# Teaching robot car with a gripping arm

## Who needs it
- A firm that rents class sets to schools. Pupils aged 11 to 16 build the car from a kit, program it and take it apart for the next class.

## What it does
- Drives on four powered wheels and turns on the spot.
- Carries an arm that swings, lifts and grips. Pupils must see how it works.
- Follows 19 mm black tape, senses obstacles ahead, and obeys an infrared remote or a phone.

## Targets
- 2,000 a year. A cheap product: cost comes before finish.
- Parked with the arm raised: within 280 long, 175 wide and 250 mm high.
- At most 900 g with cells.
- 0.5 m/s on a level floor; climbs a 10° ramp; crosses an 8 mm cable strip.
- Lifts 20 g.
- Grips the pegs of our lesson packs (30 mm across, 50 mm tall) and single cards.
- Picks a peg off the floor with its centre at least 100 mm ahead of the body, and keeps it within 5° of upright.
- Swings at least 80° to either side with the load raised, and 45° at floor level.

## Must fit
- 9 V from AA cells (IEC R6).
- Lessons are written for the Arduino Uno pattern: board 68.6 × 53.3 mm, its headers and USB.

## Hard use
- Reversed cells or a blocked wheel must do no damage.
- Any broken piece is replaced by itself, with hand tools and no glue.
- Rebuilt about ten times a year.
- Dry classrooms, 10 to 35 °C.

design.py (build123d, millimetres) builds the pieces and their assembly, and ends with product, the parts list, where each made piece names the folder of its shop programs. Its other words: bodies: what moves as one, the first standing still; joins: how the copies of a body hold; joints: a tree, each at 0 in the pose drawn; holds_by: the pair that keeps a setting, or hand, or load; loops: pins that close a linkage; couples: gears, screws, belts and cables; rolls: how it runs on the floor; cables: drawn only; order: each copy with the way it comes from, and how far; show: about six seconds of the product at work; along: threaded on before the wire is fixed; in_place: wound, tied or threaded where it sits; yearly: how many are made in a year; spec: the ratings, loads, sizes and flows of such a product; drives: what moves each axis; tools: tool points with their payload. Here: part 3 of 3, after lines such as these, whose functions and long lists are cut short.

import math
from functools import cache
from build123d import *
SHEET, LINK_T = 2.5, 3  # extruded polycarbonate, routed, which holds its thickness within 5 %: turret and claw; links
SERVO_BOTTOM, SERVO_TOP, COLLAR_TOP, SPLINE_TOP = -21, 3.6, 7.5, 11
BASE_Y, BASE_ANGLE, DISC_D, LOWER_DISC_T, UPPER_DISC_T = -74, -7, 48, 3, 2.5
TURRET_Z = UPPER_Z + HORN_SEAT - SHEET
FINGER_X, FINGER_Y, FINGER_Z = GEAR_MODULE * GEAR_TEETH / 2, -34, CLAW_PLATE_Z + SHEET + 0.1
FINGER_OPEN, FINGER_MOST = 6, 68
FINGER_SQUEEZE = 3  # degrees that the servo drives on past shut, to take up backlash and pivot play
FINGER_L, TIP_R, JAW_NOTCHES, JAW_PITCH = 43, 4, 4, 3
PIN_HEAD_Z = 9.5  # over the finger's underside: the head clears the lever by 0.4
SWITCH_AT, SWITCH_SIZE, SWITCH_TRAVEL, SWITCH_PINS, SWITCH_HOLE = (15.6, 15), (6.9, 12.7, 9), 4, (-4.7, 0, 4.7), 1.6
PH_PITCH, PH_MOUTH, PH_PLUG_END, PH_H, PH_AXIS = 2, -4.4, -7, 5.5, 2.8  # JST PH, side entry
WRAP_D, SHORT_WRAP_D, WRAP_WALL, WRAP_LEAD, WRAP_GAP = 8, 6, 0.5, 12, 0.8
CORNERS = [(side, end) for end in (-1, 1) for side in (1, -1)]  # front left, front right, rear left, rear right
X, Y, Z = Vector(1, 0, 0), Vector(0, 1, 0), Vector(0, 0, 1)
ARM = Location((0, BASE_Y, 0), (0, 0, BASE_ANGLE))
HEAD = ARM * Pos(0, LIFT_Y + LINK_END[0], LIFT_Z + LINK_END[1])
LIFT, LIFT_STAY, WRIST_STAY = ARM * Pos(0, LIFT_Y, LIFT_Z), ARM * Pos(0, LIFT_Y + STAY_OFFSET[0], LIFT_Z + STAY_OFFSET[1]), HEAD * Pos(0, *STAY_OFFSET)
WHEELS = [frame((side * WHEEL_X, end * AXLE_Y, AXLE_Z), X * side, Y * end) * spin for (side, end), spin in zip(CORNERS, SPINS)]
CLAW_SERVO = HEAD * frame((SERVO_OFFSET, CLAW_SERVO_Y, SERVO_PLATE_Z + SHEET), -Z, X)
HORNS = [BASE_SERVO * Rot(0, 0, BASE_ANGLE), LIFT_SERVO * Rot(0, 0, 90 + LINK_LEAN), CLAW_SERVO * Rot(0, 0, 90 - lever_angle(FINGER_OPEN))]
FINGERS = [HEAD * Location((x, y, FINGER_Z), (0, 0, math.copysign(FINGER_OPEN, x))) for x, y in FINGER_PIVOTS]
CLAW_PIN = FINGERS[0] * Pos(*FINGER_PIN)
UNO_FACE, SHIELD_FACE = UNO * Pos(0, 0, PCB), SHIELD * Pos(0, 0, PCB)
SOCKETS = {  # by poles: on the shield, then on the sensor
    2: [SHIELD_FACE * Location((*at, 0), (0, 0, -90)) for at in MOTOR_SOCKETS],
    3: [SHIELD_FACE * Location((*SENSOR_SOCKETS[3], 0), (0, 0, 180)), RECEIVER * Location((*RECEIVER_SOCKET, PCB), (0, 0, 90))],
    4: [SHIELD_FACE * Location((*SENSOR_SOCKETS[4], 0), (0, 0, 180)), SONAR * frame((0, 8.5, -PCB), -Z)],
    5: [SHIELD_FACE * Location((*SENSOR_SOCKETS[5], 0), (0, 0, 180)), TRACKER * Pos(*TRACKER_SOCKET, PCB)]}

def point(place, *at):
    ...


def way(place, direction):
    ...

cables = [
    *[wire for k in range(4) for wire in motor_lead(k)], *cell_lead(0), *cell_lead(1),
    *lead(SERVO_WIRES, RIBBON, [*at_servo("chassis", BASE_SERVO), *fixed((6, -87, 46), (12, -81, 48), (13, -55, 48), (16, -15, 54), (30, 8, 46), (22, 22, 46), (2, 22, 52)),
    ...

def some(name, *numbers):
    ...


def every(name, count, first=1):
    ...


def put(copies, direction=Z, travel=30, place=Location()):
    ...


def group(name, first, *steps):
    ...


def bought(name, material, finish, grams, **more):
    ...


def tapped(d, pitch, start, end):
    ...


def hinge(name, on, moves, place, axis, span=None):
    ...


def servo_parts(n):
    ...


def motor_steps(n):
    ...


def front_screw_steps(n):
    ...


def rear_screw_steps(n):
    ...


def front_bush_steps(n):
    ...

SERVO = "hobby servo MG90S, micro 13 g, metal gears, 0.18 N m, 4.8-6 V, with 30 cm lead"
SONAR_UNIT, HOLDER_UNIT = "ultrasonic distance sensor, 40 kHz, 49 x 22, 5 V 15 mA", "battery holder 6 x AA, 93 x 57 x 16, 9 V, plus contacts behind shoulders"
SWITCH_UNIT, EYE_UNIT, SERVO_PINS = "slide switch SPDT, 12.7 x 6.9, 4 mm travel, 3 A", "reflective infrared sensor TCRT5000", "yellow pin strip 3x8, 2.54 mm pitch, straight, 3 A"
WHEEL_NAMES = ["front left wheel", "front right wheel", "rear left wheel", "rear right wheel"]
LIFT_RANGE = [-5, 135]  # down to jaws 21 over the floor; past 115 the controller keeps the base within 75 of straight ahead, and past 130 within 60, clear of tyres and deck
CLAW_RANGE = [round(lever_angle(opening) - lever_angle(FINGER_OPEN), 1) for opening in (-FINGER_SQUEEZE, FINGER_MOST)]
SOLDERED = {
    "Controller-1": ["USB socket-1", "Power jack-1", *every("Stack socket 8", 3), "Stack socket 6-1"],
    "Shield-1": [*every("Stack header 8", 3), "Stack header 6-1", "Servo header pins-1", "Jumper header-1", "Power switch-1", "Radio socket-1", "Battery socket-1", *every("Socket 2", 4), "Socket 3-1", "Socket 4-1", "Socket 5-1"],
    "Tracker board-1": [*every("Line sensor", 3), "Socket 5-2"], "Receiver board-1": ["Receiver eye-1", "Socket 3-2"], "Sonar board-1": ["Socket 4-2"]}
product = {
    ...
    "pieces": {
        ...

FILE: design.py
        "Servo output": bought(SERVO, "brass", "brass", 0.7, threads=[tapped(2, 0.4, SPLINE_TOP, SPLINE_TOP - 5)]),
        "Single horn": bought("servo horn, one arm, 21 teeth", "nylon", "black plastic", 0.2),
        "Double horn": bought("servo horn, two arms, 21 teeth", "nylon", "black plastic", 0.3),
        "Sonar board": bought(SONAR_UNIT, "FR4", "black plastic", 4),
        "Sonar can": bought(SONAR_UNIT, "aluminium", "aluminium", 1.9),
        "Sonar funnel": bought(SONAR_UNIT, "abs", "black plastic", 0.13),
        "Sonar mesh": bought(SONAR_UNIT, "steel", "nickel", 0.1),
        "Line sensor": bought(EYE_UNIT, "pc", "black plastic", 0.25),
        "Line emitter": bought(EYE_UNIT, "epoxy", "#1c64b4 plastic", 0.03),
        "Receiver eye": bought("infrared receiver VS1838, 38 kHz, 5 V", "epoxy", "black plastic", 0.3),
        "Radio module": bought("Bluetooth serial module BT-24, 5 V 40 mA", "FR4", "#3c4650 plastic", 3),
        "Holder tray": bought(HOLDER_UNIT, "PP", "black plastic", 15),
        "Holder eyelets": bought(HOLDER_UNIT, "brass", "brass", 2),
        "Holder springs": bought(HOLDER_UNIT, "spring steel", "nickel", 1.2, flexible=True),
        "USB socket": bought("USB socket type B, angled, for a board", "steel", "nickel", 3),
        "Power jack": bought("DC socket 5.5 x 2.1 for a board, 2 A", "pbt", "black plastic", 1.3),
        "Power switch": bought(SWITCH_UNIT, "phenolic", "#e08a28 plastic", 1.5),
        "Switch lever": bought(SWITCH_UNIT, "pom", "black plastic", 0.2),
        **{f"Stack socket {n}": bought(f"yellow socket strip 1x{n}, 2.54 mm pitch, 8.5 mm high, 3 A", "pbt", "#e6c012 plastic", 0.05 * n) for n in (6, 8)},
        **{f"Stack header {n}": bought(f"yellow pin strip 1x{n}, 2.54 mm pitch, straight, 3 A", "brass", "#e6c012 plastic", 0.05 * n) for n in (6, 8)},
        "Radio socket": bought("yellow socket strip 6x1, 2.54 mm pitch, 8.5 mm high, 3 A", "pbt", "#e6c012 plastic", 0.3),
        "Servo header": bought(SERVO_PINS, "pbt", "#e6c012 plastic", 0.5),
        "Servo header pins": bought(SERVO_PINS, "brass", "gold", 0.9),
        "Jumper header": bought("yellow pin strip 2x8, 2.54 mm pitch, straight, 3 A", "brass", "#e6c012 plastic", 0.9),
        "Jumper cap": bought("jumper cap, 2.54 mm pitch, 3 A", "pbt", "#22b07a plastic", 0.1),
        "Servo plug": bought("servo plug JR, 3 poles, 3 A", "pbt", "black plastic", 0.3),
        "Battery socket": bought("Nano-Fit socket, 2 poles, side entry, surface mount, 6.5 A", "nylon", "#ece6d4 plastic", 0.4),
        "Battery plug": bought("Nano-Fit plug with latch, 2 poles, 6.5 A", "nylon", "white plastic", 0.3),
        **{f"Socket {n}": bought(f"JST PH socket, {n} poles, side entry, 2 A", "nylon", "#ece6d4 plastic", 0.1 * n) for n in SOCKETS},
        **{f"Plug {n}": bought(f"JST PH plug, {n} poles, 2 A", "nylon", "white plastic", 0.08 * n) for n in SOCKETS},
        **{name: bought(f"spiral cable wrap, {size} mm, cut to {length} mm", "polyethylene", "black plastic", length / 100, flexible=True)
           for name, size, length in (("Short wrap", SHORT_WRAP_D, 15), ("Arm wrap", WRAP_D, 140), ("Motor wrap", WRAP_D, 70))},
    },
    "bodies": {
        "chassis": ["Lower deck-1"],
        **{name: [f"Motor shaft-{n}", f"Rim-{n}", f"Tyre-{n}"] for n, name in enumerate(WHEEL_NAMES, 1)},
        "turret": ["Turret-1", "Servo output-1", "Double horn-1", "Spline screw-1", *some("Horn screw", 1, 2), "Servo case-2", "Servo case screws-2", *some("Ear screw", 3, 4), *some("Ear nut", 3, 4),
                   "Spacer ring-1", "Front bush-1", *some("Rear bush", 1, 2), "Front pivot screw-1", *some("Rear pivot screw", 1, 2), *some("Pivot washer", 1, 4, 5), *some("Pivot locknut", 1, 4, 5)],
        "drive link": ["Drive link-1", "Servo output-2", "Single horn-1", "Spline screw-2", *some("Horn screw", 3, 4)],
        "left link": ["Link-1"], "left stay": ["Link-2"], "right stay": ["Link-3"],
        "head": ["Wrist-1", "Claw plate-1", "Servo plate-1", "Servo case-3", "Servo case screws-3", *every("Short ear screw", 2), *some("Ear nut", 5, 6), *some("Spacer ring", 2, 3), *some("Front bush", 2, 3), *some("Rear bush", 3, 4),
                 *some("Front pivot screw", 2, 3), *some("Rear pivot screw", 3, 4), *some("Pivot washer", 2, 3, 6, 7), *some("Pivot locknut", 2, 3, 6, 7), *every("Wrist screw", 2), *every("Wrist locknut", 2),
                 *every("Claw pillar", 2), *every("Claw screw", 2), *every("Servo plate screw", 2), *every("Finger screw", 2), *every("Finger locknut", 2)],
        "claw lever": ["Claw lever-1", "Servo output-3", "Single horn-2", "Spline screw-3", *some("Horn screw", 5, 6)],
        "left finger": ["Left finger-1", "Pin nut-1", "Lever screw-1", "Finger locknut-3"],
        "right finger": ["Right finger-1"],
        "switch lever": ["Switch lever-1"],
    },
    "joins": [
        *[[part, board, "solder"] for board, parts in SOLDERED.items() for part in parts],  # the sonar is sold with its socket on
        *[[f"Rim-{n}", f"Motor shaft-{n}", "press"] for n in range(1, 5)],
        ["Battery plug-1", "Battery socket-1", "snap"],
        *[[f"Stack header {size}", f"Stack socket {size}", "press"] for size in ("8-1", "8-2", "8-3", "6-1")],
        *[[f"Plug {poles}-{n}", f"Socket {poles}-{n}", "press"] for poles, places in SOCKETS.items() for n in range(1, len(places) + 1)],
        *[[plug, "Servo header pins-1", "press"] for plug in every("Servo plug", 3)],
        *[[cap, "Jumper header-1", "press"] for cap in every("Jumper cap", 8)],
        ["Radio module-1", "Radio socket-1", "press"],
        *[[cell, "Holder tray-1", "snap"] for cell in every("Cell", 6)],
    ],
    "joints": [
        *[hinge(name, "chassis", name, Pos(place.position), X) for name, place in zip(WHEEL_NAMES, WHEELS)],
        hinge("base", "chassis", "turret", ARM * Pos(0, 0, TURRET_Z), Z, [-90 - BASE_ANGLE, 90 - BASE_ANGLE]),
        hinge("lift", "turret", "drive link", LIFT, X, LIFT_RANGE),
        hinge("wrist", "drive link", "head", HEAD, X, [-LIFT_RANGE[1], -LIFT_RANGE[0]]),
        hinge("left link", "turret", "left link", LIFT, X, LIFT_RANGE),
        hinge("left stay", "turret", "left stay", LIFT_STAY, X, LIFT_RANGE),
        hinge("right stay", "turret", "right stay", LIFT_STAY, X, LIFT_RANGE),
        hinge("claw", "head", "claw lever", CLAW_SERVO, -Z, CLAW_RANGE),
        hinge("left finger", "head", "left finger", FINGERS[0], Z, [-FINGER_SQUEEZE - FINGER_OPEN, FINGER_MOST - FINGER_OPEN]),
        hinge("right finger", "head", "right finger", FINGERS[1], Z, [FINGER_OPEN - FINGER_MOST, FINGER_OPEN + FINGER_SQUEEZE]),
        {"name": "power", "type": "slide", "on": "chassis", "moves": "switch lever", "at": point(SHIELD_FACE, *SWITCH_AT, SWITCH_SIZE[2]), "axis": way(SHIELD_FACE, -Y), "range": [0, SWITCH_TRAVEL],
         "holds_by": ["Switch lever-1", "Power switch-1"]},
    ],
    "loops": [
        *[{"between": [body, "head"], "at": point(place, 0, 0, 0), "axis": way(place, X)} for body, place in (("left link", HEAD), ("left stay", WRIST_STAY), ("right stay", WRIST_STAY))],
        {"between": ["claw lever", "left finger"], "type": "slot", "at": point(CLAW_PIN, 0, 0, PIN_HEAD_Z - SHEET), "axis": [0, 0, 1], "along": way(HORNS[2], X)},
    ],
    "couples": [{"follows": "right finger", "drive": "left finger", "ratio": -1, "between": ["Right finger-1", "Left finger-1"]}],
    "rolls": {"along": [0, -1, 0], "wheels": [[name, f"Tyre-{n}"] for n, name in enumerate(WHEEL_NAMES, 1)]},
    "drives": [  # with the links level, the 53 g head, the links and the payload ask 0.084 N m of the lift servo
        *[{"joint": name, "by": [f"Gearbox-{n}", f"Motor shaft-{n}"], "rated": 0.05, "peak": 0.08, "speed": 1200} for n, name in enumerate(WHEEL_NAMES, 1)],
        *[{"joint": name, "by": [f"Servo case-{n}", f"Servo output-{n}"], "rated": 0.09, "peak": 0.18, "speed": 600} for n, name in enumerate(("base", "lift", "claw"), 1)],
    ],
    "tools": [{"on": "Left finger-1", "at": point(HEAD, 0, FINGER_Y - FINGER_L + 6, FINGER_Z + SHEET / 2), "payload_kg": 0.02}],
    "cables": cables,
    "order": [  # each plug is crimped on its lead, which is threaded through the decks before they are closed
        {"put": ["Lower deck-1"]},
        group("tracker", "Tracker board-1", *[put([f"Line sensor-{n}", f"Line emitter-{n}"], -Z, 10) for n in (1, 2, 3)], put("Socket 5-2", -Z, 10), put("Plug 5-2", Y, 10),
              put(some("Sensor screw", 1, 2), -Z, 12), put(some("Sensor washer", 1, 2), Z, 8)),
        put("@tracker", -Z), put(some("Sensor nut", 1, 2), Z, 10),
        *[step for n in range(1, 5) for step in motor_steps(n)],
        put(every("Deck pillar", 6)), put(every("Deck screw", 6), -Z, 10),
        group("sonar module", ["Sonar board-1", *every("Sonar can", 2), *every("Sonar funnel", 2), *every("Sonar mesh", 2)], put("Socket 4-2", Y, 10), put("Plug 4-2", Z, 10)),
        group("sonar", "Sonar panel-1", put(every("Sonar screw", 4), -Y, 12), put(every("Sonar spacer", 4), Y, 10), put("@sonar module", Y, 20), put(every("Sonar nut", 4), Y, 10)),
        put("@sonar", Z, 45),
        group("receiver", "Receiver board-1", put("Receiver eye-1", Z, 10), put("Socket 3-2", Z, 10), put("Plug 3-2", X, 10), put(some("Sensor screw", 3, 4), Z, 15), put(some("Sensor washer", 3, 4), -Z, 8)),
        group("turret", "Turret-1", put("Double horn-1", Z, 45), put(some("Horn screw", 1, 2), Z, 45)),

        group("upper deck", "Upper deck-1", put(servo_parts(1), -Z), put("Lower disc-1"), put(some("Ear screw", 1, 2), Z, 15), put(some("Ear nut", 1, 2), -Z, 22),
              put("@receiver"), put(some("Sensor nut", 3, 4), -Z, 10),
              put(["Holder tray-1", "Holder eyelets-1", "Holder springs-1"]), put(every("Holder screw", 2), Z, 25), put(every("Holder nut", 2), -Z, 10),
              put(every("Board pillar", 4)), put(every("Board screw", 4), -Z, 10),
              # With the turret screwed on its spline, the jack screws are run up until the upper disc touches it, whatever the sheets measure, and are locked
              put(every("Jack nut", 4), Z, 10), put(every("Jack screw", 4), -Z, 15), put("Upper disc-1"), put("@turret"), put("Spline screw-1", Z, 45), put(every("Jam nut", 4), -Z, 10)),
        put("@upper deck"), put(every("Deck screw", 6, 7), Z, 10),
        group("controller", "Controller-1", put(SOLDERED["Controller-1"], Z, 10)),
        put("@controller"), put(every("Board screw", 4, 5), Z, 20),
        group("shield", "Shield-1", put(["Battery socket-1", *every("Socket 2", 4), "Socket 3-1", "Socket 4-1", "Socket 5-1"], Z, 10), put(SOLDERED["Shield-1"][:4], -Z, 10), put(["Servo header-1", "Servo header pins-1"], Z, 10),
              put(["Jumper header-1", "Radio socket-1"], Z, 10), put(["Power switch-1", "Switch lever-1"], Z, 10), *[put(cap, Z, 10) for cap in every("Jumper cap", 8)]),
        put("@shield"), put(every("Plug 2", 4), X, 10), put("Battery plug-1", X, 10), {"put": ["Plug 3-1", "Plug 4-1", "Plug 5-1"], "path": [[0, PH_MOUTH - 0.2, 0], [0, 0, 12]]}, put("Radio module-1", Z, 10),
        {"put": servo_parts(2), "path": [way(ARM, X * 12), [0, 0, 40]]}, put(some("Ear screw", 3, 4), -X, 15, ARM), put(some("Ear nut", 3, 4), X, 22, ARM),
        *front_bush_steps(1), put("Rear bush-1", -X, 8, ARM), put("Rear bush-2", X, 8, ARM),
        group("claw lever", "Claw lever-1", put("Single horn-2", -Z, 10), put(some("Horn screw", 5, 6), -Z, 10)),
        group("claw drive", "Servo plate-1", put(servo_parts(3)), put(every("Short ear screw", 2)), put(some("Ear nut", 5, 6), -Z, 15), put("@claw lever", -Z, 10), put("Spline screw-3", -Z, 10),
              put("Lever screw-1", Z, 20), put("Pin nut-1", -Z, 12)),
        group("head", "Claw plate-1", put("Left finger-1"), put("Right finger-1"), put(every("Finger screw", 2), Z, 15), put(every("Finger locknut", 2), -Z, 10),
              put(every("Claw pillar", 2)), put(every("Claw screw", 2), -Z, 12), put("@claw drive"), put(every("Servo plate screw", 2)), put("Finger locknut-3", -Z, 10),
              put("Wrist-1", Y, 10, ARM), put(every("Wrist locknut", 2), Z, 12), put(every("Wrist screw", 2), Y, 30, ARM),
              *front_bush_steps(2), *front_bush_steps(3), put("Rear bush-3", -X, 8, ARM), put("Rear bush-4", X, 8, ARM)),
        # Every bush now sits in its cheek by its spigot, so the head and each link go onto a journal before their screws
        put("Link-2", -X, 8, ARM), *rear_screw_steps(1),
        {"put": ["@head"], "path": [way(ARM, X * 5), way(ARM, Y * -40)]}, *rear_screw_steps(3),
        put("Link-3", X, 8, ARM), *rear_screw_steps(2), *rear_screw_steps(4),
        group("drive link", "Drive link-1", put("Single horn-1", -X, 10, ARM), put(some("Horn screw", 3, 4), -X, 10, ARM)),
        put("@drive link", -X, 10, ARM), put("Spline screw-2", -X, 10, ARM), *front_screw_steps(3),
        put("Link-1", X, 10, ARM), *front_screw_steps(1), *front_screw_steps(2),
        *[put(plug, Z, 10) for plug in every("Servo plug", 3)],
        *[{"put": [f"{name} wrap-1"], "in_place": "wound"} for name in ("Motor", "Arm", "Short")],
        *[put([f"Rim-{n}", f"Tyre-{n}"], X * side) for n, (side, _) in enumerate(CORNERS, 1)],
        put(every("Cell", 6), Z, 18),
    ],
    "show": [
        {"move": {"power": SWITCH_TRAVEL}, "seconds": 0.3},
        {"move": {"roll": 120, "claw": 35}, "seconds": 1.2},
        {"move": {"base": -BASE_ANGLE, "lift": 132}, "seconds": 1.2},
        {"move": {"claw": 2}, "seconds": 0.6},
        {"move": {"lift": 30, "base": 70}, "seconds": 1.2},
        {"move": {"lift": 85, "base": -55}, "seconds": 1.4},
        {"move": {"claw": 35}, "seconds": 0.5},
        {"move": {"roll": 0, "base": 0, "lift": 0, "claw": 0}, "seconds": 1.2},
        {"move": {"power": 0}, "seconds": 0.3},
    ],
    "spec": {"size": [154, 248.5, 217.5], "grams": 728, "volts": 9},
}
